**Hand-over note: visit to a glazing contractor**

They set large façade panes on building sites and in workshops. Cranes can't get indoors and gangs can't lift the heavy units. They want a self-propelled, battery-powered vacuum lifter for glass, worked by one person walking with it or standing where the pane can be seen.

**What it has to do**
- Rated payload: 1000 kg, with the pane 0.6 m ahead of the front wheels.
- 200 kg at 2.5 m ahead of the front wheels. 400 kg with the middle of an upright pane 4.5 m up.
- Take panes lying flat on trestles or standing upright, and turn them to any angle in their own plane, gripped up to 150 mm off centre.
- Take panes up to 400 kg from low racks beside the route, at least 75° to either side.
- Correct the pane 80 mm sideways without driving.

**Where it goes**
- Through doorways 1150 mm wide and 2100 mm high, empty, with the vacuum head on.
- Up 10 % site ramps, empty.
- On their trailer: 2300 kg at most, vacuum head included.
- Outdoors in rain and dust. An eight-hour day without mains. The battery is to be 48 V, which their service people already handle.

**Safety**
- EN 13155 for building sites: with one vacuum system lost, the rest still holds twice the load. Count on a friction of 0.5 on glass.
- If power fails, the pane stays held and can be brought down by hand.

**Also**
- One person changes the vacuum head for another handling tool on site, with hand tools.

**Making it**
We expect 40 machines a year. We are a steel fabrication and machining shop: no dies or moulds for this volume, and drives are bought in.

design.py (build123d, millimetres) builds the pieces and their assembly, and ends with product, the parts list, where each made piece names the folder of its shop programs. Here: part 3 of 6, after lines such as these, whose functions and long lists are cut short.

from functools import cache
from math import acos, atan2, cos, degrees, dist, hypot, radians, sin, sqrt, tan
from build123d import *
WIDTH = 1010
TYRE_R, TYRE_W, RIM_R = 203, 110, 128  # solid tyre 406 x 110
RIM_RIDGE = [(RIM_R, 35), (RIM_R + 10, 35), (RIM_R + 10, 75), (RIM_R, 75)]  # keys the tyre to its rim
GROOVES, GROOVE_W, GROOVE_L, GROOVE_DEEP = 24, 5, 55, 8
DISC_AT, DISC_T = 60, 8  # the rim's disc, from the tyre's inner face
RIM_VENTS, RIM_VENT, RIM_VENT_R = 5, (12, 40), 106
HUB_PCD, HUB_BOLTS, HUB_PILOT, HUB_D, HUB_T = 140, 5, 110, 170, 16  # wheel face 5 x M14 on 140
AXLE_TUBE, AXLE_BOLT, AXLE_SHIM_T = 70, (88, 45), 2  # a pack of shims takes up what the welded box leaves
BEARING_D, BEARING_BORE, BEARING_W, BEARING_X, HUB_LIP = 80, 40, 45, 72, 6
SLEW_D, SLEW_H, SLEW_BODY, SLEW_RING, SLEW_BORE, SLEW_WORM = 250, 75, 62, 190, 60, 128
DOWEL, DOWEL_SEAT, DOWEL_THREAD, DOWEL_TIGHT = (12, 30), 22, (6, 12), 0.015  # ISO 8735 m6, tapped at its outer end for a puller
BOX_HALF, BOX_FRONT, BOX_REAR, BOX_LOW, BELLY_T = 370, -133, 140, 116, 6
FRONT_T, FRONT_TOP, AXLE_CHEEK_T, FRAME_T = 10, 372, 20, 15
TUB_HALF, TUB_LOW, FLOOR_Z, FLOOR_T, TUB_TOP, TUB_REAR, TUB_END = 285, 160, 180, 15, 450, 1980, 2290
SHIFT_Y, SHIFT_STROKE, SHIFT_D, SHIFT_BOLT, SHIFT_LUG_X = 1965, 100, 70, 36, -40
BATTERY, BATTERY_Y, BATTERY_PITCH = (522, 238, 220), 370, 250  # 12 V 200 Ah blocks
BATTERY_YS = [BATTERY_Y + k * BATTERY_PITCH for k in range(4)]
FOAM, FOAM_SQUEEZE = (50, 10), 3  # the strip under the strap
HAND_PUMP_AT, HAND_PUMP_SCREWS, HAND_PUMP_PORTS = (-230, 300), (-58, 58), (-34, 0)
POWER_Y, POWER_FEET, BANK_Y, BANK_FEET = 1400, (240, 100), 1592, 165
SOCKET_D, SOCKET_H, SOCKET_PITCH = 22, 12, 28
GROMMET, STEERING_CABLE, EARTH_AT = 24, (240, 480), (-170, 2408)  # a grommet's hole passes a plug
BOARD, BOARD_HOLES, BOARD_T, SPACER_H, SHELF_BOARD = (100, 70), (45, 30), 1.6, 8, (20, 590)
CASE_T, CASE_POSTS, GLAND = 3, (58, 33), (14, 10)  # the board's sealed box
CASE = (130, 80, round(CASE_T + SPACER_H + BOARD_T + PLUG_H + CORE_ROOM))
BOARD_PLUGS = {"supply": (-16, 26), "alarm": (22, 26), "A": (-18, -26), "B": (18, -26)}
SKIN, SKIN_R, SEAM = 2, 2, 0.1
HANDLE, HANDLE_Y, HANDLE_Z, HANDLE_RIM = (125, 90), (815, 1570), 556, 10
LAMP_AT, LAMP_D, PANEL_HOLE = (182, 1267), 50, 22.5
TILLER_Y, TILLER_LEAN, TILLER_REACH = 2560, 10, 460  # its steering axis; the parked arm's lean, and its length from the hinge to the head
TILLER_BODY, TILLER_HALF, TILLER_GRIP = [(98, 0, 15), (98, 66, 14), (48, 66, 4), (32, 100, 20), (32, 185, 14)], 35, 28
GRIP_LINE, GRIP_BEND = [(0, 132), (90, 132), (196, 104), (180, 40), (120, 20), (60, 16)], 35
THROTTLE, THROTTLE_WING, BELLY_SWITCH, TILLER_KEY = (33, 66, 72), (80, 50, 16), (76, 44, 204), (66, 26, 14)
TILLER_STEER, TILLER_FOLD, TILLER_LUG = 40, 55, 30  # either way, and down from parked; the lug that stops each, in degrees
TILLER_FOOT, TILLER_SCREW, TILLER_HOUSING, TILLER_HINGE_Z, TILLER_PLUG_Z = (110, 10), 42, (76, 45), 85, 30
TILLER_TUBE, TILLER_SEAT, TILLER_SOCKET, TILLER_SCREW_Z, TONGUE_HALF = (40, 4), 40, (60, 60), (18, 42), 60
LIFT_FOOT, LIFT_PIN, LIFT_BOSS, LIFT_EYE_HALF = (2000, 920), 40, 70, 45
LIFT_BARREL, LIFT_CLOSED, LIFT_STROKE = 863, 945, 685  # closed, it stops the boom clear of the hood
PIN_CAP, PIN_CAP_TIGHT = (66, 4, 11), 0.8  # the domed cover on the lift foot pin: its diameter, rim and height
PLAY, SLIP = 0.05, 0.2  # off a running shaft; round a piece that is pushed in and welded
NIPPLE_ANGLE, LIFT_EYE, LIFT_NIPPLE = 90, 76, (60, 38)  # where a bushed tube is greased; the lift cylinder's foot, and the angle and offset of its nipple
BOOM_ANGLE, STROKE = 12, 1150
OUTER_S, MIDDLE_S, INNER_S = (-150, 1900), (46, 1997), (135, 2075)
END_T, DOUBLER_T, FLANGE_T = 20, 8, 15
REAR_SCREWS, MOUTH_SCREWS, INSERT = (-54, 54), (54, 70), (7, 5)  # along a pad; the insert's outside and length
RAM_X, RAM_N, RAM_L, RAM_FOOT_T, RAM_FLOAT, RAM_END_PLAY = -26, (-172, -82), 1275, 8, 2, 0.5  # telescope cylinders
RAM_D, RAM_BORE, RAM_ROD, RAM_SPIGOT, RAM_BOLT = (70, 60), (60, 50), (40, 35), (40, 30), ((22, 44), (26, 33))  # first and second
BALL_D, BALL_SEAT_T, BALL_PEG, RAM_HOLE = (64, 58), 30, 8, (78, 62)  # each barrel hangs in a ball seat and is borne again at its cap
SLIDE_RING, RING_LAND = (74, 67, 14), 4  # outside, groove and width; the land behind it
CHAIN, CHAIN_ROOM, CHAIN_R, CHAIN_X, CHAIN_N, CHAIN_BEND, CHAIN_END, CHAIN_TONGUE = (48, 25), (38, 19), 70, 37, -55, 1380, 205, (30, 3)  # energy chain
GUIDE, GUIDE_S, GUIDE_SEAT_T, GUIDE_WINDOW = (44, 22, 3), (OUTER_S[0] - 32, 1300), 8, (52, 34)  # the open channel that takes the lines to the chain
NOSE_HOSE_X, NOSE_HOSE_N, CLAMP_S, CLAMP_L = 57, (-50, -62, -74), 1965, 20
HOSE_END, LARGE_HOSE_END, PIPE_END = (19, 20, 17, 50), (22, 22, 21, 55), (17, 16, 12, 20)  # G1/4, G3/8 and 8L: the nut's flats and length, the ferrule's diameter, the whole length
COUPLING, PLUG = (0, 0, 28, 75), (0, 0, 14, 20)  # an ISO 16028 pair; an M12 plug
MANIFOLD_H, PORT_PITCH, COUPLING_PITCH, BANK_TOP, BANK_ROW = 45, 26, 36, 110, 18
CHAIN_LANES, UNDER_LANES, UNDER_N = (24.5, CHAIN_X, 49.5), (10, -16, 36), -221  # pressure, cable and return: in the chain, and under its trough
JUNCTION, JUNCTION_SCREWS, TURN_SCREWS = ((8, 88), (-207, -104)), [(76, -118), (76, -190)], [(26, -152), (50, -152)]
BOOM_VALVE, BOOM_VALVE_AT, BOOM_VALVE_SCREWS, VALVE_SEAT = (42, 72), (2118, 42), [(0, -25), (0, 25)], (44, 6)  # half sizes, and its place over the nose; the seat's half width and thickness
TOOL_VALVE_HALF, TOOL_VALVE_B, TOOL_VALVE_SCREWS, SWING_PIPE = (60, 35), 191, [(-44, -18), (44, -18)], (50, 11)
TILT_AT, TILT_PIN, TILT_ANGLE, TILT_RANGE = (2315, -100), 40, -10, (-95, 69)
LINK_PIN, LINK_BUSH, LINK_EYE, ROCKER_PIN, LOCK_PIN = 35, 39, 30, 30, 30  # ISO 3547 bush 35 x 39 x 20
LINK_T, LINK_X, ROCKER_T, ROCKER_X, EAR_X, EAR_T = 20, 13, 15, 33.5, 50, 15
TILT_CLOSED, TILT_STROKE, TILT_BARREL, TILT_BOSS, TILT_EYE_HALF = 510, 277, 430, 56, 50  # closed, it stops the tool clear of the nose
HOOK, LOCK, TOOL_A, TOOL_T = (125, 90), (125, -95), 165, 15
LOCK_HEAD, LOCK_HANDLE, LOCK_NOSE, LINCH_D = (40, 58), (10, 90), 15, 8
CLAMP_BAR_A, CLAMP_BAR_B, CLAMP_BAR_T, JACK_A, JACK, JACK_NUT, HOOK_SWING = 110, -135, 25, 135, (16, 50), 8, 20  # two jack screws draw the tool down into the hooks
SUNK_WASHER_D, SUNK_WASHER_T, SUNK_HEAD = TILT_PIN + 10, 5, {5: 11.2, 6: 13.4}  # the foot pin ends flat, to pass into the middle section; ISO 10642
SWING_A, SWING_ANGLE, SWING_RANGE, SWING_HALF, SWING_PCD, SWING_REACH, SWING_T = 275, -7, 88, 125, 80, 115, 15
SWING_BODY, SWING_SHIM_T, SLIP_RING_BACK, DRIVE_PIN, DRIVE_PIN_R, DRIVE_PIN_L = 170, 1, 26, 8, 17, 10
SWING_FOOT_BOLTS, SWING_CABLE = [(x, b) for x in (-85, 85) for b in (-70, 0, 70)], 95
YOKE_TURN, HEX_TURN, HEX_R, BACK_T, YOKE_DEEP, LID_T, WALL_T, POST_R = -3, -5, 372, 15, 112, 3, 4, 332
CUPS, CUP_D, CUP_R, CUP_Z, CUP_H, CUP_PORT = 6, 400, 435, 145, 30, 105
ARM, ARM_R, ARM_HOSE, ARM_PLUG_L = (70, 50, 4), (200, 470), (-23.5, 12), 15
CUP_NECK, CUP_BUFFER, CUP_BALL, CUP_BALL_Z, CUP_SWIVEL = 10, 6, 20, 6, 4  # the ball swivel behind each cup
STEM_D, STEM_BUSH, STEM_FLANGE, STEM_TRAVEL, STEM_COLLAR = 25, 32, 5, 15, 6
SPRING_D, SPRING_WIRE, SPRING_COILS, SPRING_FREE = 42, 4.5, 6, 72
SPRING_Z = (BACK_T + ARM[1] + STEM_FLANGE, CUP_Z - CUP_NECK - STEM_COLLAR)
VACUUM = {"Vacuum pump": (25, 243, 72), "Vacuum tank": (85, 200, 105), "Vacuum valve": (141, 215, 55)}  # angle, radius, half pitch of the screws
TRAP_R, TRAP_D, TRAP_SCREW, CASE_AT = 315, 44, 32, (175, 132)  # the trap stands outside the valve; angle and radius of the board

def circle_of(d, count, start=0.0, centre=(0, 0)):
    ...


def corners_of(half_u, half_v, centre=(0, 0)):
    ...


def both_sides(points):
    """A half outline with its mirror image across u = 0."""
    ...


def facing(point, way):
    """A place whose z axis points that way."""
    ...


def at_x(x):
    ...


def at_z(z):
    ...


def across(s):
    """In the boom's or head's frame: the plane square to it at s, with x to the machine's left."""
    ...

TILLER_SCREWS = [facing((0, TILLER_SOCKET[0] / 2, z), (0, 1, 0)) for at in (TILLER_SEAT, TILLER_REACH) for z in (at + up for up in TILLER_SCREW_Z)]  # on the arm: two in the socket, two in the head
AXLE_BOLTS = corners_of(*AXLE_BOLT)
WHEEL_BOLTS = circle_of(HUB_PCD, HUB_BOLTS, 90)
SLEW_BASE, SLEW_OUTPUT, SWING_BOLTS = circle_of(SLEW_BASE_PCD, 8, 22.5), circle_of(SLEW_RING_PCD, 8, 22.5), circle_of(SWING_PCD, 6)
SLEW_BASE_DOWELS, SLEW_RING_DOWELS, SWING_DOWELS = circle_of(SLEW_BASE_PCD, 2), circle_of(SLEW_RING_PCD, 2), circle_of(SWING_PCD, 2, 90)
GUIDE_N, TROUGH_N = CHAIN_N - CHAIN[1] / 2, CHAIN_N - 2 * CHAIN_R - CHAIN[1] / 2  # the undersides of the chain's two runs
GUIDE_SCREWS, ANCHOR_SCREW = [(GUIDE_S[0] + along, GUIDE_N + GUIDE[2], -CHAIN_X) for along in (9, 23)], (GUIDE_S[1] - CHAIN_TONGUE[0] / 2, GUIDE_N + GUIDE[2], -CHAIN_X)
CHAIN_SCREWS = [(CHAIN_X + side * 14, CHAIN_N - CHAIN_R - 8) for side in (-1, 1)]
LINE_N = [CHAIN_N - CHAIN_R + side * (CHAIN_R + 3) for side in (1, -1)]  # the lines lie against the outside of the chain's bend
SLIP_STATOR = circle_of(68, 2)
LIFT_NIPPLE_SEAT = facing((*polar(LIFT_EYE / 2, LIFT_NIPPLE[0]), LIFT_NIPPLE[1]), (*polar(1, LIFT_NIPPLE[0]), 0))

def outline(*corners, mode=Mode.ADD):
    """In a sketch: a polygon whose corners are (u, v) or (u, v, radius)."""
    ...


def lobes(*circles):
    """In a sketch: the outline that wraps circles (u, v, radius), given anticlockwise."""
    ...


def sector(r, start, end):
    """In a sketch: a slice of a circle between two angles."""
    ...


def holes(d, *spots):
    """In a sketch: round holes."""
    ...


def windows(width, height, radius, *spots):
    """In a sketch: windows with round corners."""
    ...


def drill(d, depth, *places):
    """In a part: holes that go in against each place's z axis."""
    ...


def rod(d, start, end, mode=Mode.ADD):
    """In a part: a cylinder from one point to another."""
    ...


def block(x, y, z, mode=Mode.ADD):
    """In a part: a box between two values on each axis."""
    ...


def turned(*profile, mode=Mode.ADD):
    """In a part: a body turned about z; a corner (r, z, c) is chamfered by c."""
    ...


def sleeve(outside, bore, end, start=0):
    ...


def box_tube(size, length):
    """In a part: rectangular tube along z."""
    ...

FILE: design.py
def make_lid_post():
    height = YOKE_DEEP - BACK_T
    with BuildPart() as post:
        Cylinder(8, height, align=(Align.CENTER, Align.CENTER, Align.MIN))
        drill(6, 16, Pos(0, 0, height))
    return post.part


def make_yoke_arm():
    with BuildPart() as arm:
        box_tube(ARM, ARM_R[1] - ARM_R[0])
        drill(STEM_BUSH, ARM[1], facing((0, ARM[1] / 2, CUP_R - ARM_R[0]), (0, 1, 0)))
    return arm.part


def make_cup_stem():
    r, stop, seat, top = (STEM_D - PLAY) / 2, SPRING_Z[0] + STEM_TRAVEL - BACK_T, SPRING_Z[1] - BACK_T, CUP_Z - CUP_NECK - BACK_T
    with BuildPart() as stem:
        turned((0, 0), (r, 0, 1), (r, stop), (15, stop, 0.5), (15, seat), (24, seat, 0.5), (24, top, 1), (0, top))
        drill(8, 19, facing((0, 0, 0), (0, 0, -1)))
        drill(16, 30, Pos(0, 0, top))
    return stem.part


def make_cup_spring():
    with BuildPart() as spring:
        turned((SPRING_D / 2 - SPRING_WIRE, 0), (SPRING_D / 2, 0), (SPRING_D / 2, SPRING_Z[1] - SPRING_Z[0]), (SPRING_D / 2 - SPRING_WIRE, SPRING_Z[1] - SPRING_Z[0]))
    return spring.part


def make_io_board():
    with BuildPart() as board:
        with BuildSketch():
            Rectangle(*BOARD)
            holes(3.2, *corners_of(*BOARD_HOLES))
        extrude(amount=BOARD_T)
    return board.part


# ---------------------------------------------------------------- bought: the fittings on the valve blocks
UP, DOWN, LEFT, RIGHT, AHEAD, BACK = (0, 0, 1), (0, 0, -1), (1, 0, 0), (-1, 0, 0), (0, -1, 0), (0, 1, 0)
SWING_FOOT, LIFT_VALVE, TILT_VALVE = TOOL_A + TOOL_T - SWING_A, (170, 300), (120, 200)
LINES = {"P": HOSE_END, "cable": PLUG, "T": HOSE_END}  # the supply that runs on from block to block
WORK = {"A": HOSE_END, "sensor": PLUG, "B": HOSE_END}  # the lines to a cylinder or motor


def row(name, lines, way, *points):
    """Ports that look the same way: the fitting, place and way of each."""
    return {f"{name} {line}": (fitting, point, way) for (line, fitting), point in zip(lines.items(), points)}


STEPS = (-PORT_PITCH, 0, PORT_PITCH)

PORTS = {
    "Power unit": row("out", {"P": LARGE_HOSE_END, "T": LARGE_HOSE_END}, UP, (70, 55, 200), (70, 10, 200)) | row("hand", {"T": HOSE_END}, BACK, (-190, 115, HAND_PUMP_AT[1] - FLOOR_Z)),
    "Hand pump": row("hand", {"P": HOSE_END, "T": HOSE_END}, DOWN, *((0, up, 0) for up in HAND_PUMP_PORTS)),
    "Valve bank": row("in", {"P": LARGE_HOSE_END, "T": LARGE_HOSE_END, "cable": PLUG}, UP, *((x, -BANK_ROW, BANK_TOP) for x in (60, 95, 125)))
    | {name: port for section, x in (("shift", -100), ("lift", -20), ("boom", 60)) for name, port in
       row(section, LINES if section == "boom" else WORK, UP, *((x + step, BANK_ROW, BANK_TOP) for step in STEPS)).items()}
    | row("hand", {"P": HOSE_END}, RIGHT, (-140, 24, HAND_PUMP_AT[1] + HAND_PUMP_PORTS[0] - FLOOR_Z)),
    "Lift valve": row("lift", WORK, RIGHT, *((LIFT_VALVE[0], 72, -step) for step in STEPS)),
    "Boom junction": row("boom", LINES, AHEAD, *((-sum(JUNCTION[0]) / 2 - step, JUNCTION[1][0], MANIFOLD_H / 2) for step in STEPS))
    | row("chain", LINES, UP, *((-x, n, MANIFOLD_H) for x, n in zip(CHAIN_LANES, (-142, -117, -142))))
    | row("first", WORK, UP, *((-x, n, MANIFOLD_H) for x, n in ((46, -168), (20, -181), (46, -194)))) | row("angle", {"sensor": PLUG}, UP, (-19, -117, MANIFOLD_H)),
    "First valve": row("first", WORK, UP, *((*p, MANIFOLD_H) for p in ((28, 4), (0, -28), (28, -22)))),
    "Turn block": row("chain", LINES, DOWN, *((-x, LINE_N[1] + up, 0) for x, up in zip(CHAIN_LANES, (0, 23, 0)))) | row("under", LINES, DOWN, *((-x, UNDER_N, 0) for x in UNDER_LANES)),
    "Tilt barrel": row("under", LINES, RIGHT, *((TILT_VALVE[0], -68, -x) for x in UNDER_LANES)) | row("nose", LINES, LEFT, *((TILT_VALVE[1], -68, -x) for x in UNDER_LANES)),
    "Second barrel": row("second", WORK, AHEAD, *((RAM_L - 1.5 * PORT_PITCH + step, -RAM_D[1] / 2 - 10, 0) for step in (PORT_PITCH, -PORT_PITCH, 0))),
    "Boom valve": row("nose", LINES, DOWN, *((step, NOSE_HOSE_X, 0) for step in (0, PORT_PITCH, -PORT_PITCH)))
    | row("second", WORK, DOWN, *((step, -NOSE_HOSE_X, 0) for step in (PORT_PITCH, -PORT_PITCH, 0))) | row("tool", LINES, AHEAD, *((step, -BOOM_VALVE[1], MANIFOLD_H / 2) for step in STEPS)),
    "Tool valve": row("tool", dict.fromkeys(LINES, COUPLING), BACK, *((side * COUPLING_PITCH, TOOL_VALVE_HALF[1], MANIFOLD_H / 2) for side in (1, 0, -1)))
    | row("swing", {"A": PIPE_END, "B": PIPE_END}, AHEAD, *((side * SWING_PIPE[0], -TOOL_VALVE_HALF[1], SWING_PIPE[1]) for side in (1, -1)))
    | row("swing", {"sensor": PLUG}, LEFT, (TOOL_VALVE_HALF[0], -20, SWING_PIPE[1]))
    | row("rotation", WORK, UP, *((x, 17, MANIFOLD_H) for x in (-PORT_PITCH / 2, -42, PORT_PITCH / 2))) | row("yoke", {"cable": PLUG}, UP, (0, -16, MANIFOLD_H)),
    "Swing actuator": row("swing", {"A": PIPE_END, "B": PIPE_END}, BACK, *((SWING_FOOT + SWING_PIPE[1], 90, -side * SWING_PIPE[0]) for side in (1, -1))),
}


def fittings(name):
    """In a part: the hose ends, couplings and plugs on a unit's ports."""
    for (flats, nut, d, length), point, way in PORTS[name].values():
        if flats:
            with BuildSketch(Plane(origin=point, z_dir=way)) as hexagon:
                RegularPolygon(flats / 2, 6, major_radius=False)
            extrude(hexagon.sketch, amount=nut)
        rod(d, point, Vector(point) + Vector(way) * length)


# ---------------------------------------------------------------- bought: wheels and drives
def make_tyre():
    r, w = TYRE_R, TYRE_W
    with BuildPart() as tyre:
        with BuildSketch(Plane.XZ):
            outline((RIM_R, 5), (RIM_R + 25, 0, 40), (r, 3, 10), (r, w - 3, 10), (RIM_R + 25, w, 40), (RIM_R, w - 5), *RIM_RIDGE[::-1])
        revolve(axis=Axis.Z)
        with Locations(*(Rot(0, 0, 180 * k / GROOVES) * Pos(r, 0, w * (k % 2)) for k in range(2 * GROOVES))):
            Box(2 * GROOVE_DEEP, GROOVE_W, 2 * GROOVE_L, mode=Mode.SUBTRACT)
    return tyre.part


def make_rim():
    r, w, face = RIM_R, TYRE_W, DISC_AT + DISC_T
    with BuildPart() as rim:
        turned((r, 4), *RIM_RIDGE, (r, w - 4), (r - 6, w - 4, 2), (r - 12, face + 6), (r - 20, face), (HUB_D / 2 + 14, face), (HUB_D / 2 + 10, face + 10), (HUB_D / 2 + 4, face + 10), (HUB_D / 2, face),
               (HUB_PILOT / 2, face), (HUB_PILOT / 2, DISC_AT), (r - 12, DISC_AT), (r - 6, 4, 2))
        drill(15, DISC_T, *(Pos(*p, face) for p in WHEEL_BOLTS))
        with BuildSketch(at_z(DISC_AT)):
            with PolarLocations(RIM_VENT_R, RIM_VENTS, 90):
                SlotOverall(*RIM_VENT[::-1], rotation=90)
        extrude(amount=2 * DISC_T, mode=Mode.SUBTRACT)
    return rim.part


HUB_FACE, AXLE_PAD, MOTOR_AT = WIDTH / 2 - TYRE_W + DISC_AT, BOX_HALF - AXLE_CHEEK_T - AXLE_SHIM_T, (30, 122)


def make_transaxle():
    end, (y, z) = HUB_FACE - HUB_T - 2, MOTOR_AT
    with BuildPart() as axle:
        rod(AXLE_TUBE, (-end, 0, 0), (end, 0, 0))
        rod(150, (-20, 0, 0), (75, 0, 0))  # differential
        with BuildSketch(at_x(-90)):  # spur gear case
            lobes((0, 0, 80), (y, z, 78))
        extrude(amount=80)
        rod(136, (-10, y, z), (225, y, z))  # motor
        with BuildSketch(at_x(85)):
            with Locations((y, z)):
                with PolarLocations(70, 20):
                    Rectangle(14, 4)
        extrude(amount=130)
        rod(125, (225, y, z), (290, y, z))  # brake and encoder
        block((5, 75), (y, y + 88), (z - 40, z + 10))  # terminal box
        for side in (-1, 1):
            with BuildSketch(Plane.XZ):  # mounting pad, with a lead-in at its top
                outline(*((side * (AXLE_PAD - back), up) for back, up in ((18, -61), (0, -61), (0, 56), (3, 61), (18, 61))))
            extrude(amount=104, both=True)
            rod(96, (side * (BOX_HALF + 12), 0, 0), (side * end, 0, 0))  # taper roller bearings and lip seal
            drill(40.1, 150, facing((side * end, 0, 0), (side, 0, 0)))
            drill(12, 18, *(facing((side * AXLE_PAD, *p), (side, 0, 0)) for p in AXLE_BOLTS))
    return axle.part


def make_drive_hub():
    """z = 0 at the wheel face."""
    pilot = HUB_PILOT / 2 - 0.1
    with BuildPart() as hub:
        turned((0, -HUB_T - 151), (20, -HUB_T - 151), (20, -HUB_T), (HUB_D / 2, -HUB_T), (HUB_D / 2, 0), (pilot, 0), (pilot, 24, 4), (0, 28))
        drill(14, HUB_T, *WHEEL_BOLTS)
    return hub.part


def make_bearing_cone():
    r, w = BEARING_BORE / 2, BEARING_W
    with BuildPart() as cone:
        turned((r, 0, 1), (r + 12, 0), (r + 6, w / 2), (r + 12, w), (r, w, 1))
    return cone.part


def make_bearing_cup():
    r, w = BEARING_BORE / 2 + 0.04, BEARING_W
    with BuildPart() as cup:
        turned((r + 12, 0), (BEARING_D / 2, 0, 1), (BEARING_D / 2, w, 1), (r + 12, w), (r + 6, w / 2))
    return cup.part


def slew_housing(motor_d, motor_z, motor_l):
    with BuildPart() as drive:
        rod(SLEW_D, (0, 0, 0), (0, 0, SLEW_BODY))
        rod(62, (-95, SLEW_WORM, 35), (95, SLEW_WORM, 35))  # worm
        block((95, 125), (SLEW_WORM - motor_d / 2, SLEW_WORM + motor_d / 2), (3, motor_z + motor_d / 2))
        rod(motor_d, (125, SLEW_WORM, motor_z), (125 + motor_l, SLEW_WORM, motor_z))
        rod(44, (-125, SLEW_WORM, 35), (-95, SLEW_WORM, 35))  # encoder
        drill(SLEW_RING + 0.2, SLEW_H - 22, Pos(0, 0, SLEW_H))
        drill(SLEW_BORE, SLEW_H, Pos(0, 0, SLEW_H))
        drill(12, 22, *(facing((*p, 0), (0, 0, -1)) for p in SLEW_BASE))
        drill(DOWEL[0], DOWEL_SEAT, *(facing((*p, 0), (0, 0, -1)) for p in SLEW_BASE_DOWELS))
    return drive.part


def make_steering_drive():
    return slew_housing(90, 50, 140)


def make_rotation_drive():
    return slew_housing(66, 36, 110)


def make_slew_ring():
    with BuildPart() as ring:
        turned((SLEW_BORE / 2, 22), (SLEW_RING / 2, 22), (SLEW_RING / 2, SLEW_H, 1), (SLEW_BORE / 2, SLEW_H, 1))
        drill(12, 24, *(Pos(*p, SLEW_H) for p in SLEW_OUTPUT))
        drill(DOWEL[0], DOWEL_SEAT, *(Pos(*p, SLEW_H) for p in SLEW_RING_DOWELS))
    return ring.part


def make_swing_actuator():
    with BuildPart() as body:
        rod(SWING_BODY, (0, 10 - SWING_HALF, 0), (0, SWING_HALF - 10, 0))
        block((SWING_FOOT, SWING_FOOT + 20), (-90, 90), (-100, 100))
        block((SWING_FOOT, -40), (-90, 90), (-45, 45))
        block((SWING_FOOT + 20, -45), (20, 85), (45, 88))  # holding valve
        rod(100.1, (0, -SWING_HALF, 0), (0, SWING_HALF, 0), Mode.SUBTRACT)
        drill(12, 20, *(facing((SWING_FOOT, b, x), (-1, 0, 0)) for x, b in SWING_FOOT_BOLTS))
        fittings("Swing actuator")
    return body.part


def make_swing_shaft():
    with BuildPart() as shaft:
        rod(100, (0, -SWING_HALF, 0), (0, SWING_HALF, 0))
        for side in (-1, 1):
            rod(124, (0, side * (SWING_HALF - 9.9), 0), (0, side * SWING_HALF, 0))
            drill(12, 24, *(facing((a, side * SWING_HALF, z), (0, side, 0)) for a, z in SWING_BOLTS))
            drill(DOWEL[0], DOWEL_SEAT, *(facing((a, side * SWING_HALF, z), (0, side, 0)) for a, z in SWING_DOWELS))
    return shaft.part


def make_slip_ring_stator():
    """z = 0 at the back of the swing plate."""
    with BuildPart() as stator:
        turned((0, -SLIP_RING_BACK), (20, -SLIP_RING_BACK, 2), (20, -4), (40, -4), (40, 0), (25, 0), (25, 66), (15.05, 66), (15.05, 10), (0, 10))
        drill(5.5, 4, *SLIP_STATOR)
    return stator.part


def make_slip_ring_rotor():
    """It runs in the stator's bearings and is turned only by its pin."""
    top = SWING_T + SLEW_H - 0.5
    with BuildPart() as rotor:
        turned((0, 10.1), (15, 10.1), (15, 67), (24, 67), (24, top), (0, top))
        rod(DRIVE_PIN, (0, DRIVE_PIN_R, top), (0, DRIVE_PIN_R, top + DRIVE_PIN_L))
    return rotor.part


# ---------------------------------------------------------------- bought: cylinders, along x
def eye(d, half, pin):
    """In a part: a bushed eye at the origin."""
    rod(d, (0, 0, -half), (0, 0, half))
    rod(pin, (0, 0, -half), (0, 0, half), Mode.SUBTRACT)


def barrel(outside, bore, ram, start, room, end):
    """In a part: a tube that is shut at start, with the piston's room and a gland toward end."""
    rod(outside, (start, 0, 0), (end, 0, 0))
    rod(bore + 0.1, (room[0], 0, 0), (room[1], 0, 0), Mode.SUBTRACT)
    rod(ram + 0.1, (sum(room) / 2, 0, 0), (end, 0, 0), Mode.SUBTRACT)


def eyed_ram(bore, ram, closed, floor, piston, eye_d, half, pin):
    with BuildPart() as part:
        rod(ram, (floor - closed, 0, 0), (-eye_d / 2 - 8 * (half < ram / 2), 0, 0))
        block((-eye_d / 2 - 8, -pin / 2 - 2), (-13, 13), (-min(half, 13), min(half, 13)))
        rod(bore, (floor - closed, 0, 0), (floor - closed + piston, 0, 0))
        eye(eye_d, half, pin)
    return part.part


LIFT_FLOOR, LIFT_PISTON, LIFT_GLAND, VALVE_PAD, VALVE_TOP = 75, 50, 30, 54, 89
GLAND_THREAD, GLAND_NOSE, VALVE_SCREWS = 85, 20, (LIFT_VALVE[0] + 11, LIFT_VALVE[1] - 11)


def make_lift_barrel():
    with BuildPart() as part:
        block((25, 50), (-25, 25), (-30, 30))
        barrel(92, 80, 45, 45, (LIFT_FLOOR, LIFT_FLOOR + LIFT_STROKE + LIFT_PISTON), LIFT_BARREL - LIFT_GLAND)
        drill(GLAND_THREAD, GLAND_NOSE, facing((LIFT_BARREL - LIFT_GLAND, 0, 0), (1, 0, 0)))
        block(LIFT_VALVE, (40.5, VALVE_PAD), (-22, 22))
        drill(8, 12, *(facing((x, VALVE_PAD, 0), (0, 1, 0)) for x in VALVE_SCREWS))
        rod(12, (LIFT_VALVE[1], 48, 0), (LIFT_BARREL - 55, 48, 0))  # pipe to the rod side
        eye(LIFT_EYE, LIFT_EYE_HALF, LIFT_PIN)
        drill(6, LIFT_EYE / 2, LIFT_NIPPLE_SEAT)  # to the grease groove of its bush
    return part.part


def make_lift_gland():
    with BuildPart() as gland:
        rod(94, (LIFT_BARREL - LIFT_GLAND, 0, 0), (LIFT_BARREL, 0, 0))
        rod(GLAND_THREAD, (LIFT_BARREL - LIFT_GLAND - GLAND_NOSE, 0, 0), (LIFT_BARREL - LIFT_GLAND, 0, 0))
        rod(45.1, (LIFT_BARREL - LIFT_GLAND - GLAND_NOSE, 0, 0), (LIFT_BARREL, 0, 0), Mode.SUBTRACT)
    return gland.part


def make_lift_valve():
    with BuildPart() as valve:
        block(LIFT_VALVE, (VALVE_PAD, VALVE_TOP), (-38, 38))
        drill(9, VALVE_TOP - VALVE_PAD, *(facing((x, VALVE_TOP, 0), (0, 1, 0)) for x in VALVE_SCREWS))
        for x, z in corners_of(28, 19, (sum(LIFT_VALVE) / 2, 0)):
            with BuildSketch(Plane((x, VALVE_TOP, z), (1, 0, 0), (0, 1, 0))):
                RegularPolygon(14, 6)
            extrude(amount=16)
            rod(14, (x, VALVE_TOP, z), (x, VALVE_TOP + 26, z))
        fittings("Lift valve")
    return valve.part


def make_lift_ram():
    return eyed_ram(80, 45, LIFT_CLOSED, LIFT_FLOOR, LIFT_PISTON, 60, LIFT_EYE_HALF, LIFT_PIN)


TILT_FLOOR, TILT_PISTON = 58, 40


def make_tilt_barrel():
    with BuildPart() as part:
        block((18, 45), (-22, 22), (-30, 30))
        barrel(92, 80, 40, 38, (TILT_FLOOR, TILT_FLOOR + TILT_STROKE + TILT_PISTON), TILT_BARREL)
        block(TILT_VALVE, (-44, -84), (-49, 26))  # CAN section and double holding valve
        fittings("Tilt barrel")
        eye(66, TILT_EYE_HALF, TILT_PIN)
    return part.part


def make_tilt_ram():
    return eyed_ram(80, 40, TILT_CLOSED, TILT_FLOOR, TILT_PISTON, 2 * LINK_EYE, LINK_X - 0.5, LINK_PIN)


RAM_ROOM, RAM_PISTON = 60, 45


def make_telescope_barrel(stage):
    """x = 0 on the end plate's back; the rod leaves toward -x, through the ball on the gland."""
    with BuildPart() as part:
        with Locations((-BALL_SEAT_T / 2, 0)):
            Sphere(BALL_D[stage] / 2, rotation=(0, 90, 0))
            Box(BALL_SEAT_T - 2, BALL_D[stage], BALL_D[stage], mode=Mode.INTERSECT)
        rod(RAM_ROD[stage] + 10, (-BALL_SEAT_T, 0, 0), (2, 0, 0))
        rod(BALL_PEG, (-BALL_SEAT_T / 2, 0, 0), (-BALL_SEAT_T / 2, BALL_D[stage] / 2 + BALL_PEG, 0))
        barrel(RAM_D[stage], RAM_BORE[stage], RAM_ROD[stage], RAM_L, (RAM_ROOM + STROKE + RAM_PISTON, RAM_ROOM), 2)
        rod(RAM_ROD[stage] + 0.1, (-BALL_SEAT_T, 0, 0), (2, 0, 0), Mode.SUBTRACT)
        if stage:
            under, start = -RAM_D[stage] / 2, RAM_L - 3 * PORT_PITCH
            block((start, RAM_L), (under - 10, under + 3), (-11, 11))  # ports and holding valve
            rod(10, (RAM_ROOM - 10, under - 4, 0), (start, under - 4, 0))  # pipe to the rod side
            fittings("Second barrel")
        else:
            add(make_slide_ring().moved(facing((RAM_L - RING_LAND, 0, 0), RIGHT)), mode=Mode.SUBTRACT)
    return part.part


def make_ball_seat(stage):
    """The barrel swivels in it by a degree, so the welded end plate needn't be square. A peg in a slot keeps it from turning."""
    wide, high = RAM_BOLT[stage]
    half = max(wide + 11, RAM_D[stage] / 2 + 1)
    with BuildPart() as seat:
        block((-BALL_SEAT_T, 0), (-high - 11, high + 11), (-half, half))
        with Locations((-BALL_SEAT_T / 2, 0)):
            Sphere(BALL_D[stage] / 2 + PLAY, rotation=(0, 90, 0), mode=Mode.SUBTRACT)
        with BuildSketch(Plane.XZ), Locations((-BALL_SEAT_T / 2, 0)):
            SlotCenterToCenter(2, BALL_PEG + 2 * PLAY)
        extrude(amount=-BALL_D[stage] / 2 - BALL_PEG - 1, mode=Mode.SUBTRACT)
        drill(11, BALL_SEAT_T, *(facing((-BALL_SEAT_T, *p), (-1, 0, 0)) for p in corners_of(high, wide)))
    return seat.part


def make_slide_ring():
    return sleeve(*SLIDE_RING)


RAM_FEET = (OUTER_S[0] - RAM_END_PLAY - MIDDLE_S[0], MIDDLE_S[0] - RAM_END_PLAY - INNER_S[0])


def make_telescope_ram(stage):
    """Its foot floats in the end plate, so that the pads carry the section and the rod takes no side load."""
    foot, collar_at = RAM_FEET[stage], RAM_FEET[stage] + RAM_END_PLAY + END_T
    with BuildPart() as part:
        rod(RAM_SPIGOT[stage], (foot, 0, 0), (collar_at, 0, 0))
        rod(RAM_SPIGOT[stage] + 20, (collar_at, 0, 0), (collar_at + RAM_FOOT_T, 0, 0))
        rod(RAM_ROD[stage], (collar_at, 0, 0), (RAM_ROOM + STROKE, 0, 0))
        rod(RAM_BORE[stage], (RAM_ROOM + STROKE, 0, 0), (RAM_ROOM + STROKE + RAM_PISTON, 0, 0))
        drill(16, 36, facing((foot, 0, 0), (-1, 0, 0)))
    return part.part


def make_first_valve():
    """Ports and holding valve, sealed to the end of the hollow rod behind the boom."""
    with BuildPart() as valve:
        block((-30, 42), (-40, 30), (0, MANIFOLD_H))
        drill(17.5, MANIFOLD_H, (0, 0, MANIFOLD_H))
        fittings("First valve")
    return valve.part


def chain_section():
    """In a sketch: a link of the energy chain."""
    Rectangle(*CHAIN)
    Rectangle(*CHAIN_ROOM, mode=Mode.SUBTRACT)


def make_chain_anchor():
    """The chain's fixed end, whose tongue lies in the guide."""
    length, t = CHAIN_TONGUE
    with BuildPart() as anchor:
        with BuildSketch(across(GUIDE_S[1]) * Pos(CHAIN_X, CHAIN_N)):
            chain_section()
        extrude(amount=CHAIN_BEND - GUIDE_S[1] - 0.1)
        block((GUIDE_S[1] - length, GUIDE_S[1] + 10), (ANCHOR_SCREW[1], ANCHOR_SCREW[1] + t), (-CHAIN_X - 15, 15 - CHAIN_X))
        drill(5.5, t, facing(Vector(ANCHOR_SCREW) + (0, t, 0), (0, 1, 0)))
    return anchor.part


def make_energy_chain():
    """Bend and lower run, with the boom in."""
    start, level, top = INNER_S[0] + END_T, CHAIN_SCREWS[0][1], TROUGH_N + CHAIN[1]
    with BuildPart() as chain:
        with BuildSketch(across(CHAIN_END) * Pos(CHAIN_X, CHAIN_N - 2 * CHAIN_R)):
            chain_section()
        extrude(amount=CHAIN_BEND - CHAIN_END)
        revolve(chain.faces().sort_by(Axis.X)[-1], Axis((CHAIN_BEND, CHAIN_N - CHAIN_R, 0), (0, 0, 1)), 180)
        with BuildSketch(at_z(-CHAIN_X)):  # the end bracket reaches over the hose ends
            outline((start, level - 7), (CHAIN_END, level - 7), (CHAIN_END, top), (CHAIN_END + 14, top), (CHAIN_END + 14, level + 7), (start, level + 7))
        extrude(amount=CHAIN[0] / 2, both=True)
        drill(5, 12, *(facing((start, n, -x), (-1, 0, 0)) for x, n in CHAIN_SCREWS))
    return chain.part


SHIFT_FLOOR, SHIFT_PISTON, SHIFT_TIP = 15, 30, TUB_HALF + FRAME_T + SHIFT_LUG_X


def make_shift_barrel():
    with BuildPart() as part:
        block((-FLANGE_T, 0), (-48, 48), (-48, 48))
        barrel(SHIFT_D, 60, 30, 0, (SHIFT_FLOOR, SHIFT_FLOOR + SHIFT_STROKE + SHIFT_PISTON), 185)
        drill(11, FLANGE_T, *(facing((-FLANGE_T, *p), (-1, 0, 0)) for p in corners_of(SHIFT_BOLT, SHIFT_BOLT)))
    return part.part


def make_shift_ram():
    middle = SHIFT_FLOOR + SHIFT_STROKE / 2
    with BuildPart() as part:
        rod(60, (middle, 0, 0), (middle + SHIFT_PISTON, 0, 0))
        rod(30, (middle, 0, 0), (SHIFT_TIP, 0, 0))
        drill(16, 30, facing((SHIFT_TIP, 0, 0), (1, 0, 0)))
    return part.part


# ---------------------------------------------------------------- bought: supply, valves and controls
def make_battery():
    length, width, height = BATTERY
    with BuildPart() as battery:
        with BuildSketch():
            RectangleRounded(length, width, 10)
        extrude(amount=height)
        for side in (-1, 1):
            rod(22, (side * 210, 0, height), (side * 210, 0, height + 22))
    return battery.part


def make_power_unit():
    with BuildPart() as unit:
        block((-260, 260), (-115, 115), (0, 8))
        with BuildSketch(at_x(-215)):  # tank, with the pump inside
            with Locations((0, 168)):
                RectangleRounded(230, 320, 25)
        extrude(amount=260)
        rod(50, (-150, 0, 328), (-150, 0, 360))  # filler
        rod(70, (-40, 0, 328), (-40, 0, 375))  # return filter
        block((45, 95), (-80, 80), (8, 200))
        rod(150, (95, 0, 110), (255, 0, 110))  # motor
        block((150, 220), (-30, 30), (180, 205))
        drill(11, 8, *(Pos(*p, 8) for p in corners_of(*POWER_FEET)))
        fittings("Power unit")
    return unit.part


def make_valve_bank():
    with BuildPart() as bank:
        block((-BANK_FEET - 15, BANK_FEET + 15), (-35, 35), (0, 8))
        block((-140, 140), (-35, 35), (8, BANK_TOP))
        for x in (-100, -20, 60):
            rod(38, (x, -62, 60), (x, 62, 60))  # solenoids
        drill(11, 8, (-BANK_FEET, 0, 8), (BANK_FEET, 0, 8))
        fittings("Valve bank")
    return bank.part


def manifold(name, screws, *corners):
    with BuildPart() as part:
        with BuildSketch():
            outline(*corners)
            holes(9, *screws)
        extrude(amount=MANIFOLD_H)
        fittings(name)
    return part.part


def from_behind(*points):
    """Points of an end plate, as they lie on its back."""
    return [(-x, n) for x, n in points]


def oblong(half_u, half_v):
    return both_sides([(half_u, -half_v), (half_u, half_v)])


def make_boom_junction():
    (right, left), (low, high) = JUNCTION
    return manifold("Boom junction", from_behind(*JUNCTION_SCREWS), *from_behind((right, low), (left, low), (left, high), (right, high)))


def make_turn_block():
    """It turns the lines that leave the chain forward again, and has no valve in it. It is shaped round the first barrel."""
    return manifold("Turn block", from_behind(*TURN_SCREWS), *from_behind((16, -140), (62, -140), (62, -214), (42, -234), (-26, -234), (-26, -213), (0, -213), (16, -195)))


def make_boom_valve():
    return manifold("Boom valve", BOOM_VALVE_SCREWS, *oblong(*BOOM_VALVE))


def make_tool_valve():
    return manifold("Tool valve", TOOL_VALVE_SCREWS, *oblong(*TOOL_VALVE_HALF))


def make_hand_pump():
    """Its loose lever goes into the socket from the machine's right."""
    with BuildPart() as pump:
        add(manifold("Hand pump", [(0, up) for up in HAND_PUMP_SCREWS], *oblong(30, 72)))
        rod(26, (0, 25, MANIFOLD_H), (0, 25, MANIFOLD_H + 20))
        rod(24, (-20, 25, MANIFOLD_H + 20), (60, 25, MANIFOLD_H + 20))
        drill(18, 45, facing((60, 25, MANIFOLD_H + 20), LEFT))
    return pump.part


def make_strap_foam():
    """It is drawn at its free thickness."""
    with BuildPart() as foam:
        block((-FOAM[0] / 2, FOAM[0] / 2), (BATTERY_YS[0] - BATTERY[1] / 2, BATTERY_YS[-1] + BATTERY[1] / 2), (-FOAM[1], 0))
    return foam.part


def sockets_of(width, count):
    """Keyed sockets on a unit's top, five in a row."""
    return [((k % 5 - (min(count, 5) - 1) / 2) * SOCKET_PITCH, 18 - width / 2 + k // 5 * SOCKET_PITCH) for k in range(count)]


def make_unit(length, width, height, sockets, fins=0):
    """A sealed electric unit with a screw lug at each end."""
    with BuildPart() as unit:
        block((-length / 2 - 18, length / 2 + 18), (-12, 12), (0, 4))
        with BuildSketch():
            RectangleRounded(length, width, 8)
        extrude(amount=height)
        if fins:
            with Locations((0, 36, height)):
                with GridLocations(length / (fins + 1), 1, fins, 1):
                    Box(length / (fins + 1) / 2, width, 16, mode=Mode.SUBTRACT)
        for p in sockets_of(width, sockets):
            rod(SOCKET_D, (*p, height), (*p, height + SOCKET_H))
        drill(5.5, 4, (-length / 2 - 10, 0, 4), (length / 2 + 10, 0, 4))
    return unit.part


def panel_fitting(*front):
    """A fitting on an M22 x 1.5 neck; z = 0 on the panel."""
    with BuildPart() as part:
        turned((0, -40), (9.5, -40), (9.5, -16), (11, -16), (11, 0), *front)
    return part.part


def make_stop_button():
    return panel_fitting((16, 0), (16, 10), (9, 10), (9, 18), (20, 18), (20, 28, 5), (0, 30))


def make_isolator():
    with BuildPart() as switch:
        add(panel_fitting((28, 0), (28, 12, 2), (0, 12)))
        block((-6, 6), (-26, 26), (12, 34))
    return switch.part


def make_charging_inlet():
    return panel_fitting((26, 0), (26, 6), (21, 6), (21, 26, 2), (0, 26))


def make_antenna():
    return panel_fitting((25, 0), (25, 12), (18, 45, 5), (0, 45))


def make_cable_gland():
    with BuildPart() as gland:
        add(panel_fitting((14, 0), (14, 6), (12, 6), (12, 22, 3), (0, 22)))
        drill(7, 62, (0, 0, 22))
    return gland.part


def make_well_drain():
    with BuildPart() as drain:
        add(panel_fitting((15, 0), (15, 2, 1), (0, 2)))
        drill(12, 42, (0, 0, 2))
    return drain.part


def make_vacuum_gauge():
    return panel_fitting((25, 0), (25, 24, 1), (22, 24), (22, 22), (0, 22))


def make_alarm_unit():
    with BuildPart() as alarm:
        add(panel_fitting((22, 0), (22, 26, 2), (8, 26), (8, 30, 2), (0, 30)))
        drill(3, 4, *((*p, 26) for p in circle_of(28, 8)))  # the sounder's mouth
    return alarm.part


def make_board_case():
    length, width, height = CASE
    with BuildPart() as case:
        with BuildSketch():
            RectangleRounded(length, width, 6)
        extrude(amount=height)
        with BuildSketch(at_z(CASE_T)):
            Rectangle(length - 2 * CASE_T, width - 2 * CASE_T)
            windows(10, 10, 3, *corners_of(*CASE_POSTS))
        extrude(amount=height, mode=Mode.SUBTRACT)
        drill(3, 10, *((*p, height) for p in corners_of(*CASE_POSTS)))
        drill(3.2, CASE_T, *((*p, CASE_T) for p in corners_of(*BOARD_HOLES)))
    return case.part


def make_case_lid():
    """A gland stands over each plug; the gasket is left off"""
    with BuildPart() as lid:
        with BuildSketch():
            RectangleRounded(*CASE[:2], 6)
            holes(3.2, *corners_of(*CASE_POSTS))
        extrude(amount=CASE_T)
        for name, p in BOARD_PLUGS.items():
            rod(GLAND[0], (*p, CASE_T), (*p, CASE_T + GLAND[1]))
            drill(8 if name == "supply" else 5, CASE_T + GLAND[1], (*p, CASE_T + GLAND[1]))
    return lid.part


def make_panel_nut():
    with BuildPart() as nut:
        with BuildSketch():
            RegularPolygon(13.5, 6, major_radius=False)
            holes(22, (0, 0))
        extrude(amount=6)
    return nut.part


# ---------------------------------------------------------------- bought: tiller
def make_tiller_foot():
    (size, t), (d, height), turn = TILLER_FOOT, TILLER_HOUSING, TILLER_STEER + TILLER_LUG / 2
    with BuildPart() as foot:
        with BuildSketch():
            RectangleRounded(size, size, 12)
            holes(9, *corners_of(TILLER_SCREW, TILLER_SCREW))
        extrude(amount=t)
        rod(d, (0, 0, t), (0, 0, height))
        rod(PLUG[2], (0, 0, TILLER_PLUG_Z), (0, -d / 2 - PLUG[3], TILLER_PLUG_Z))
        drill(40.1, height - t, (0, 0, height))
        with BuildSketch(at_z(t + 5)):
            sector(30, 90 - turn, 90 + turn)
        extrude(amount=15, mode=Mode.SUBTRACT)
    return foot.part


def make_tiller_swivel():
    t, (d, height) = TILLER_FOOT[1], TILLER_HOUSING
    with BuildPart() as swivel:
        turned((0, t + 0.1), (20, t + 0.1), (20, height + 0.1), (d / 2, height + 0.1), (d / 2, height + 10, 1), (0, height + 10))
        with BuildSketch(at_z(t + 5.1)):
            sector(29.9, 90 - TILLER_LUG / 2, 90 + TILLER_LUG / 2)
        extrude(amount=14.8)
        with BuildSketch(at_x(20.1), at_x(-30.1)):
            lobes((0, TILLER_HINGE_Z, 26), (-20, height + 9, 0), (20, height + 9, 0))
        extrude(amount=10)
        rod(20, (-21, 0, TILLER_HINGE_Z), (21, 0, TILLER_HINGE_Z))
        with BuildSketch(Plane((0, 0, TILLER_HINGE_Z), (0, 1, 0), (1, 0, 0))):
            sector(21.9, -TILLER_LEAN, TILLER_LUG - TILLER_LEAN)
        extrude(amount=7.9, both=True)
    return swivel.part


def make_tiller_socket():
    """z = 0 on the hinge."""
    d, deep = TILLER_SOCKET
    with BuildPart() as part:
        with BuildSketch(Plane.YZ):
            lobes((0, 0, 28), (20, TILLER_SEAT - 8, 0), (-20, TILLER_SEAT - 8, 0))
            holes(20.1, (0, 0))
        extrude(amount=20, both=True)
        with BuildSketch(Plane.YZ):
            sector(22, 0, TILLER_LUG + TILLER_FOLD)
        extrude(amount=8, both=True, mode=Mode.SUBTRACT)
        with BuildSketch(at_z(TILLER_SEAT - 8)):
            RectangleRounded(d, d, 18)
        extrude(amount=deep + 8)
        drill(TILLER_TUBE[0] + SLIP, deep, (0, 0, TILLER_SEAT + deep))
        drill(6.6, d / 2, *TILLER_SCREWS[:2])
    return part.part

def make_tiller_head():
    """z = 0 at its underside. A closed grip on each side guards the hand."""
    screws = [Pos(0, 0, -TILLER_REACH) * screw for screw in TILLER_SCREWS[2:]]
    with BuildPart() as head:
        with BuildSketch(Plane.XZ):
            outline(*both_sides(TILLER_BODY))
        extrude(amount=TILLER_HALF, both=True)
        fillet([edge for face in head.faces().filter_by(Axis.Y) for edge in face.edges()], 10)
        for side in (1, -1):
            with BuildLine(Plane.XZ) as path:
                FilletPolyline(*((side * u, v) for u, v in GRIP_LINE), radius=GRIP_BEND)
            with BuildSketch(Plane((0, 0, GRIP_LINE[0][1]), z_dir=LEFT)):
                Circle(TILLER_GRIP / 2)
            sweep(path=path.wire())
        drill(TILLER_TUBE[0] + SLIP, TILLER_SOCKET[1], facing((0, 0, 0), DOWN))
        drill(6.6, TILLER_SOCKET[0] / 2, *screws)
        drill(12, TILLER_HALF - TILLER_SOCKET[0] / 2, *(screw * Pos(0, 0, TILLER_HALF - TILLER_SOCKET[0] / 2) for screw in screws))
    return head.part


def make_throttle_wing():
    """One of the two butterflies on the grips' roots, which a thumb rolls forward or back."""
    (start, end, d), (tip, high, t) = THROTTLE, THROTTLE_WING
    with BuildPart() as wing:
        rod(d, (start, 0, 0), (end, 0, 0))
        fillet(wing.edges().filter_by(GeomType.CIRCLE), 9)
        with BuildSketch(Plane.XZ):
            outline((start + 10, d / 4), (end - 4, d / 4), (tip + 4, high - 10, 6), (tip - 4, high + 2, 6), (start + 14, high, 8))
        extrude(amount=t / 2, both=True)
        rod(TILLER_GRIP + 2 * SLIP, (start, 0, 0), (end, 0, 0), Mode.SUBTRACT)
    return wing.part


def make_belly_switch():
    """Pressed against the driver's body, it stops the machine and backs it away."""
    (width, depth, top), seat = BELLY_SWITCH, TILLER_BODY[-1][1]
    with BuildPart() as switch:
        with BuildSketch(Plane.XZ):
            outline(*both_sides([(width / 2, seat), (width / 2, top, 16)]))
        extrude(amount=depth / 2, both=True)
    return switch.part


def make_tiller_key():
    _, width, height = TILLER_KEY
    with BuildPart() as key:
        Box(width, width + 14, height, align=(Align.CENTER, Align.CENTER, Align.MIN))
        fillet(key.edges().filter_by(lambda edge: edge.center().Z > 1), 5)
    return key.part


# ---------------------------------------------------------------- bought: lamp, handles and vacuum
LAMP_TIER, LAMP_BAND = 24, 7
LAMP_TOP = 3 * (LAMP_TIER + LAMP_BAND) + 4


def make_lamp_body():
    r = LAMP_D / 2
    bands = [p for k in range(1, 4) for z in [4 + k * (LAMP_TIER + LAMP_BAND)] for p in ((10, z - LAMP_BAND - LAMP_TIER), (10, z - LAMP_BAND), (r, z - LAMP_BAND), (r, z))]
    return panel_fitting((r - 2, 0), (r - 2, 4), *bands, (r - 3, LAMP_TOP), (r - 3, LAMP_TOP + 22), (r, LAMP_TOP + 24), (r, LAMP_TOP + 68, 2), (0, LAMP_TOP + 68))


def make_lamp_lens():
    return sleeve(LAMP_D + 1, 20, LAMP_TIER)


def make_handle():
    """z = 0 on the hood; two barbs catch behind the sheet."""
    w, h = (size - 2 * HANDLE_RIM for size in HANDLE)
    with BuildPart() as handle:
        with BuildSketch():
            RectangleRounded(*HANDLE, 14)
        extrude(amount=3)
        with BuildSketch():
            RectangleRounded(w, h, 6)
        extrude(amount=-30)
        with BuildSketch(Plane.XZ):
            for side in (-1, 1):
                outline((side * w / 2, -SKIN - 0.1), (side * (w / 2 + 0.8), -SKIN - 0.1), (side * w / 2, -8))
        extrude(amount=10, both=True)
        with BuildSketch(Plane.YZ):  # the pocket runs up behind the grip
            outline((-h / 2 + 3, 3), (-h / 2 + 12, -27), (h / 2 - 3, -27), (h / 2 - 3, -3), (h / 2 - 16, -3), (h / 2 - 16, 3))
        extrude(amount=w / 2 - 3, both=True, mode=Mode.SUBTRACT)
    return handle.part


CUP_DISC, CUP_FACE = 10, 23


def make_cup_disc():
    with BuildPart() as disc:
        turned((0, 0), (CUP_D / 2 - 30, 0, 3), (CUP_D / 2 - 30, CUP_DISC), (13, CUP_DISC), (13, CUP_FACE + 2, 1), (5, CUP_FACE + 2), (5, CUP_FACE - 4), (0, CUP_FACE - 4))
        with Locations((0, 0, CUP_BALL_Z)):  # socket
            Sphere((CUP_BALL + 2 * PLAY) / 2, mode=Mode.SUBTRACT)
        rod(18, (CUP_PORT, 0, -24), (CUP_PORT, 0, 0))  # G1/4 elbow with its hose tail
        rod(12, (CUP_PORT, 0, -15), (CUP_PORT + 20, 0, -15))
    return disc.part


def make_cup_ball():
    with BuildPart() as stud:
        with BuildSketch(at_z(-CUP_NECK)):
            RegularPolygon(20.5, 6, major_radius=False)
        extrude(amount=CUP_NECK - CUP_BUFFER)
        turned((0, -CUP_NECK - 22), (8, -CUP_NECK - 22, 0.6), (8, -CUP_NECK), (6, -CUP_NECK), (6, 0), (0, 0))
        with Locations((0, 0, CUP_BALL_Z)):
            Sphere(CUP_BALL / 2)
    return stud.part


def make_cup_buffer():
    """It presses on the cup's back and keeps a free cup square."""
    with BuildPart() as ring:
        turned((11, -CUP_BUFFER), (20, -CUP_BUFFER), (20, 0.6), (11, 0.6))
    return ring.part


def make_cup_pad():
    r = CUP_D / 2
    rings = [p for k in range(30, int(r) - 50, 22) for p in ((k, CUP_FACE), (k + 11, CUP_FACE - 1))]
    with BuildPart() as pad:
        turned((13, CUP_DISC), (13, CUP_FACE), *rings, (r - 30, CUP_FACE), (r - 20, CUP_FACE + 3), (r - 16, CUP_FACE + 2), (r - 1, CUP_H), (r, CUP_H - 1.5), (r - 14, CUP_DISC + 4),
               (r - 25, 0), (r - 33, 0), (r - 30, 3), (r - 30, CUP_DISC))
    return pad.part


def vacuum_foot(name):
    """In a part: the strap that a vacuum unit is screwed down by."""
    half = VACUUM[name][2]
    block((-half - 8, half + 8), (-14, 14), (0, 4))
    drill(5.5, 4, (-half, 0, 4), (half, 0, 4))


def make_vacuum_pump():
    with BuildPart() as pump:
        vacuum_foot("Vacuum pump")
        block((-62, 0), (-36, 36), (4, 82))
        rod(60, (0, 0, 36), (64, 0, 36))
    return pump.part


def make_vacuum_tank():
    with BuildPart() as tank:
        rod(90, (-92, 0, 50), (92, 0, 50))
        fillet(tank.edges().filter_by(GeomType.CIRCLE), 25)
        block((-50, 50), (-14, 14), (4, 12))
        vacuum_foot("Vacuum tank")
    return tank.part


def make_vacuum_valve():
    with BuildPart() as valve:
        vacuum_foot("Vacuum valve")
        block((-42, 42), (-32, 32), (4, 72))
        for x in (-20, 20):  # suction and release solenoids
            rod(30, (x, 12, 72), (x, 12, 95))
        rod(24, (20, -17, 72), (20, -17, 92))  # pressure switch
    return valve.part


def make_water_trap():
    """Its head is in the yoke; the clear bowl, with the filter in it and a drain cock, stands out of the back."""
    with BuildPart() as trap:
        block((-8, 8), (-TRAP_SCREW - 7, TRAP_SCREW + 7), (0, 4))
        turned((0, -50), (5, -50), (5, -42), (TRAP_D / 2, -42, 6), (TRAP_D / 2, 0), (TRAP_D / 2 + 3, 0), (TRAP_D / 2 + 3, 45, 2), (0, 45))
        drill(5.5, 4, (0, -TRAP_SCREW, 4), (0, TRAP_SCREW, 4))
    return trap.part


def make_pin_cap():
    d, rim, height = PIN_CAP
    r = (d**2 / 4 + (height - rim) ** 2) / (2 * (height - rim))
    with BuildPart() as cap:
        with BuildSketch(Plane.XZ):
            with BuildLine():
                Polyline((0, height), (0, 0), (d / 2, 0), (d / 2, rim))
                RadiusArc((0, height), (d / 2, rim), r)
            make_face()
        revolve(axis=Axis.Z)
        drill(SUNK_WASHER_D - PIN_CAP_TIGHT, SUNK_WASHER_T + 1, facing((0, 0, 0), DOWN))
    return cap.part


def make_arm_plug():
    w, h, t = ARM
    with BuildPart() as plug:
        with BuildSketch():
            RectangleRounded(w, h, 2 * t)
        extrude(amount=3)
        with BuildSketch():
            RectangleRounded(w - 2 * t, h - 2 * t, t)
        extrude(amount=-ARM_PLUG_L)
        drill(10, ARM_PLUG_L + 3, (*ARM_HOSE, 3))
    return plug.part


# ---------------------------------------------------------------- bought: fasteners
HEXAGONS = {10: (16, 6.4), 12: (18, 7.5), 14: (21, 8.8), 16: (24, 10)}  # across flats, height


def shank(d, length):
    turned((0, 0), (0, -length), (d / 2, -length, min(0.6, 0.12 * d)), (d / 2, 0))


def socket(flats, top, depth):
    with BuildSketch(at_z(top)) as hole:
        RegularPolygon(flats / 2, 6, major_radius=False)
    extrude(hole.sketch, amount=-depth, mode=Mode.SUBTRACT)


@cache
def make_hex_bolt(d, length):
    flats, height = HEXAGONS[d]
    with BuildPart() as bolt:
        with BuildSketch():
            RegularPolygon(flats / 2, 6, major_radius=False)
        extrude(amount=height)
        shank(d, length)
    return bolt.part


@cache
def make_cap_screw(d, length):
    head, key = {3: (5.5, 2.5), 5: (8.5, 4), 6: (10, 5), 8: (13, 6), 10: (16, 8)}[d]
    with BuildPart() as screw:
        turned((0, 0), (head / 2, 0), (head / 2, d, d / 10), (0, d))
        socket(key, d, 0.55 * d)
        shank(d, length)
    return screw.part


@cache
def make_button_screw(d, length):
    head, height, key = {5: (9.5, 2.75, 3), 6: (10.5, 3.3, 4), 8: (14, 4.4, 5), 10: (17.5, 5.5, 6)}[d]
    with BuildPart() as screw:
        with BuildSketch(Plane.XZ):
            with BuildLine():
                Polyline((0.62 * key, height), (0, height), (0, 0), (head / 2, 0), (head / 2, 0.15 * height))
                RadiusArc((0.62 * key, height), (head / 2, 0.15 * height), 0.55 * head)
            make_face()
        revolve(axis=Axis.Z)
        socket(key, height, 0.6 * height)
        shank(d, length)
    return screw.part


@cache
def make_sunk_screw(d, length):
    height = (SUNK_HEAD[d] - d) / 2
    with BuildPart() as screw:
        turned((0, 0), (0, -height), (d / 2, -height), (SUNK_HEAD[d] / 2, 0))
        shank(d, length)
        socket(d - 2, 0, 0.4 * d)
    return screw.part


@cache
def make_dowel(d, length):
    with BuildPart() as dowel:
        turned((0, 0), (d / 2, 0, d / 10), (d / 2, length, d / 10), (0, length))
    return dowel.part


def make_pull_dowel():
    with BuildPart() as dowel:
        add(make_dowel(DOWEL[0] + DOWEL_TIGHT, DOWEL[1]))
        drill(*DOWEL_THREAD, Pos(0, 0, DOWEL[1]))
    return dowel.part


def make_jack_nut():
    with BuildPart() as nut:
        with BuildSketch():
            RegularPolygon(HEXAGONS[JACK[0]][0] / 2, 6, major_radius=False)
            holes(JACK[0], (0, 0))
        extrude(amount=JACK_NUT)
    return nut.part


LINCH_RING, LINCH_WIRE = LOCK_PIN / 2 + 5.5, 2.5


def make_linch_ring():
    """It snaps down round the lock pin's nose."""
    with BuildPart() as ring:
        with Locations((0, 0, (LINCH_D + LINCH_WIRE) / 2 + 0.1)):
            Torus(LINCH_RING, LINCH_WIRE / 2)
    return ring.part


def make_linch_pin():
    r = LOCK_PIN / 2
    with BuildPart() as pin:
        rod(LINCH_D, (0, -r - 8, 0), (0, r, 0))
        block((-7, 7), (r, r + 12), (-LINCH_D / 2, LINCH_D / 2 + LINCH_WIRE + 2))
        add(make_linch_ring(), mode=Mode.SUBTRACT)
    return pin.part


def make_pad_insert():
    with BuildPart() as insert:
        turned((3, 0), (INSERT[0] / 2, 0), (INSERT[0] / 2, -INSERT[1]), (3, -INSERT[1]))
    return insert.part


def make_grease_nipple():
    with BuildPart() as nipple:
        with BuildSketch():
            RegularPolygon(3.5, 6, major_radius=False)
        extrude(amount=3)
        turned((0, 3), (2.4, 3), (2.4, 6), (3.25, 7), (3.25, 8), (2.2, 10), (0, 10))
        shank(6, 5.5)
    return nipple.part


def make_grommet():
    with BuildPart() as grommet:
        turned((5.1, -FRAME_T), (GROMMET / 2, -FRAME_T, 1), (GROMMET / 2, 0), (GROMMET / 2 + 3, 0), (GROMMET / 2 + 3, 3, 1), (5.1, 3))
    return grommet.part
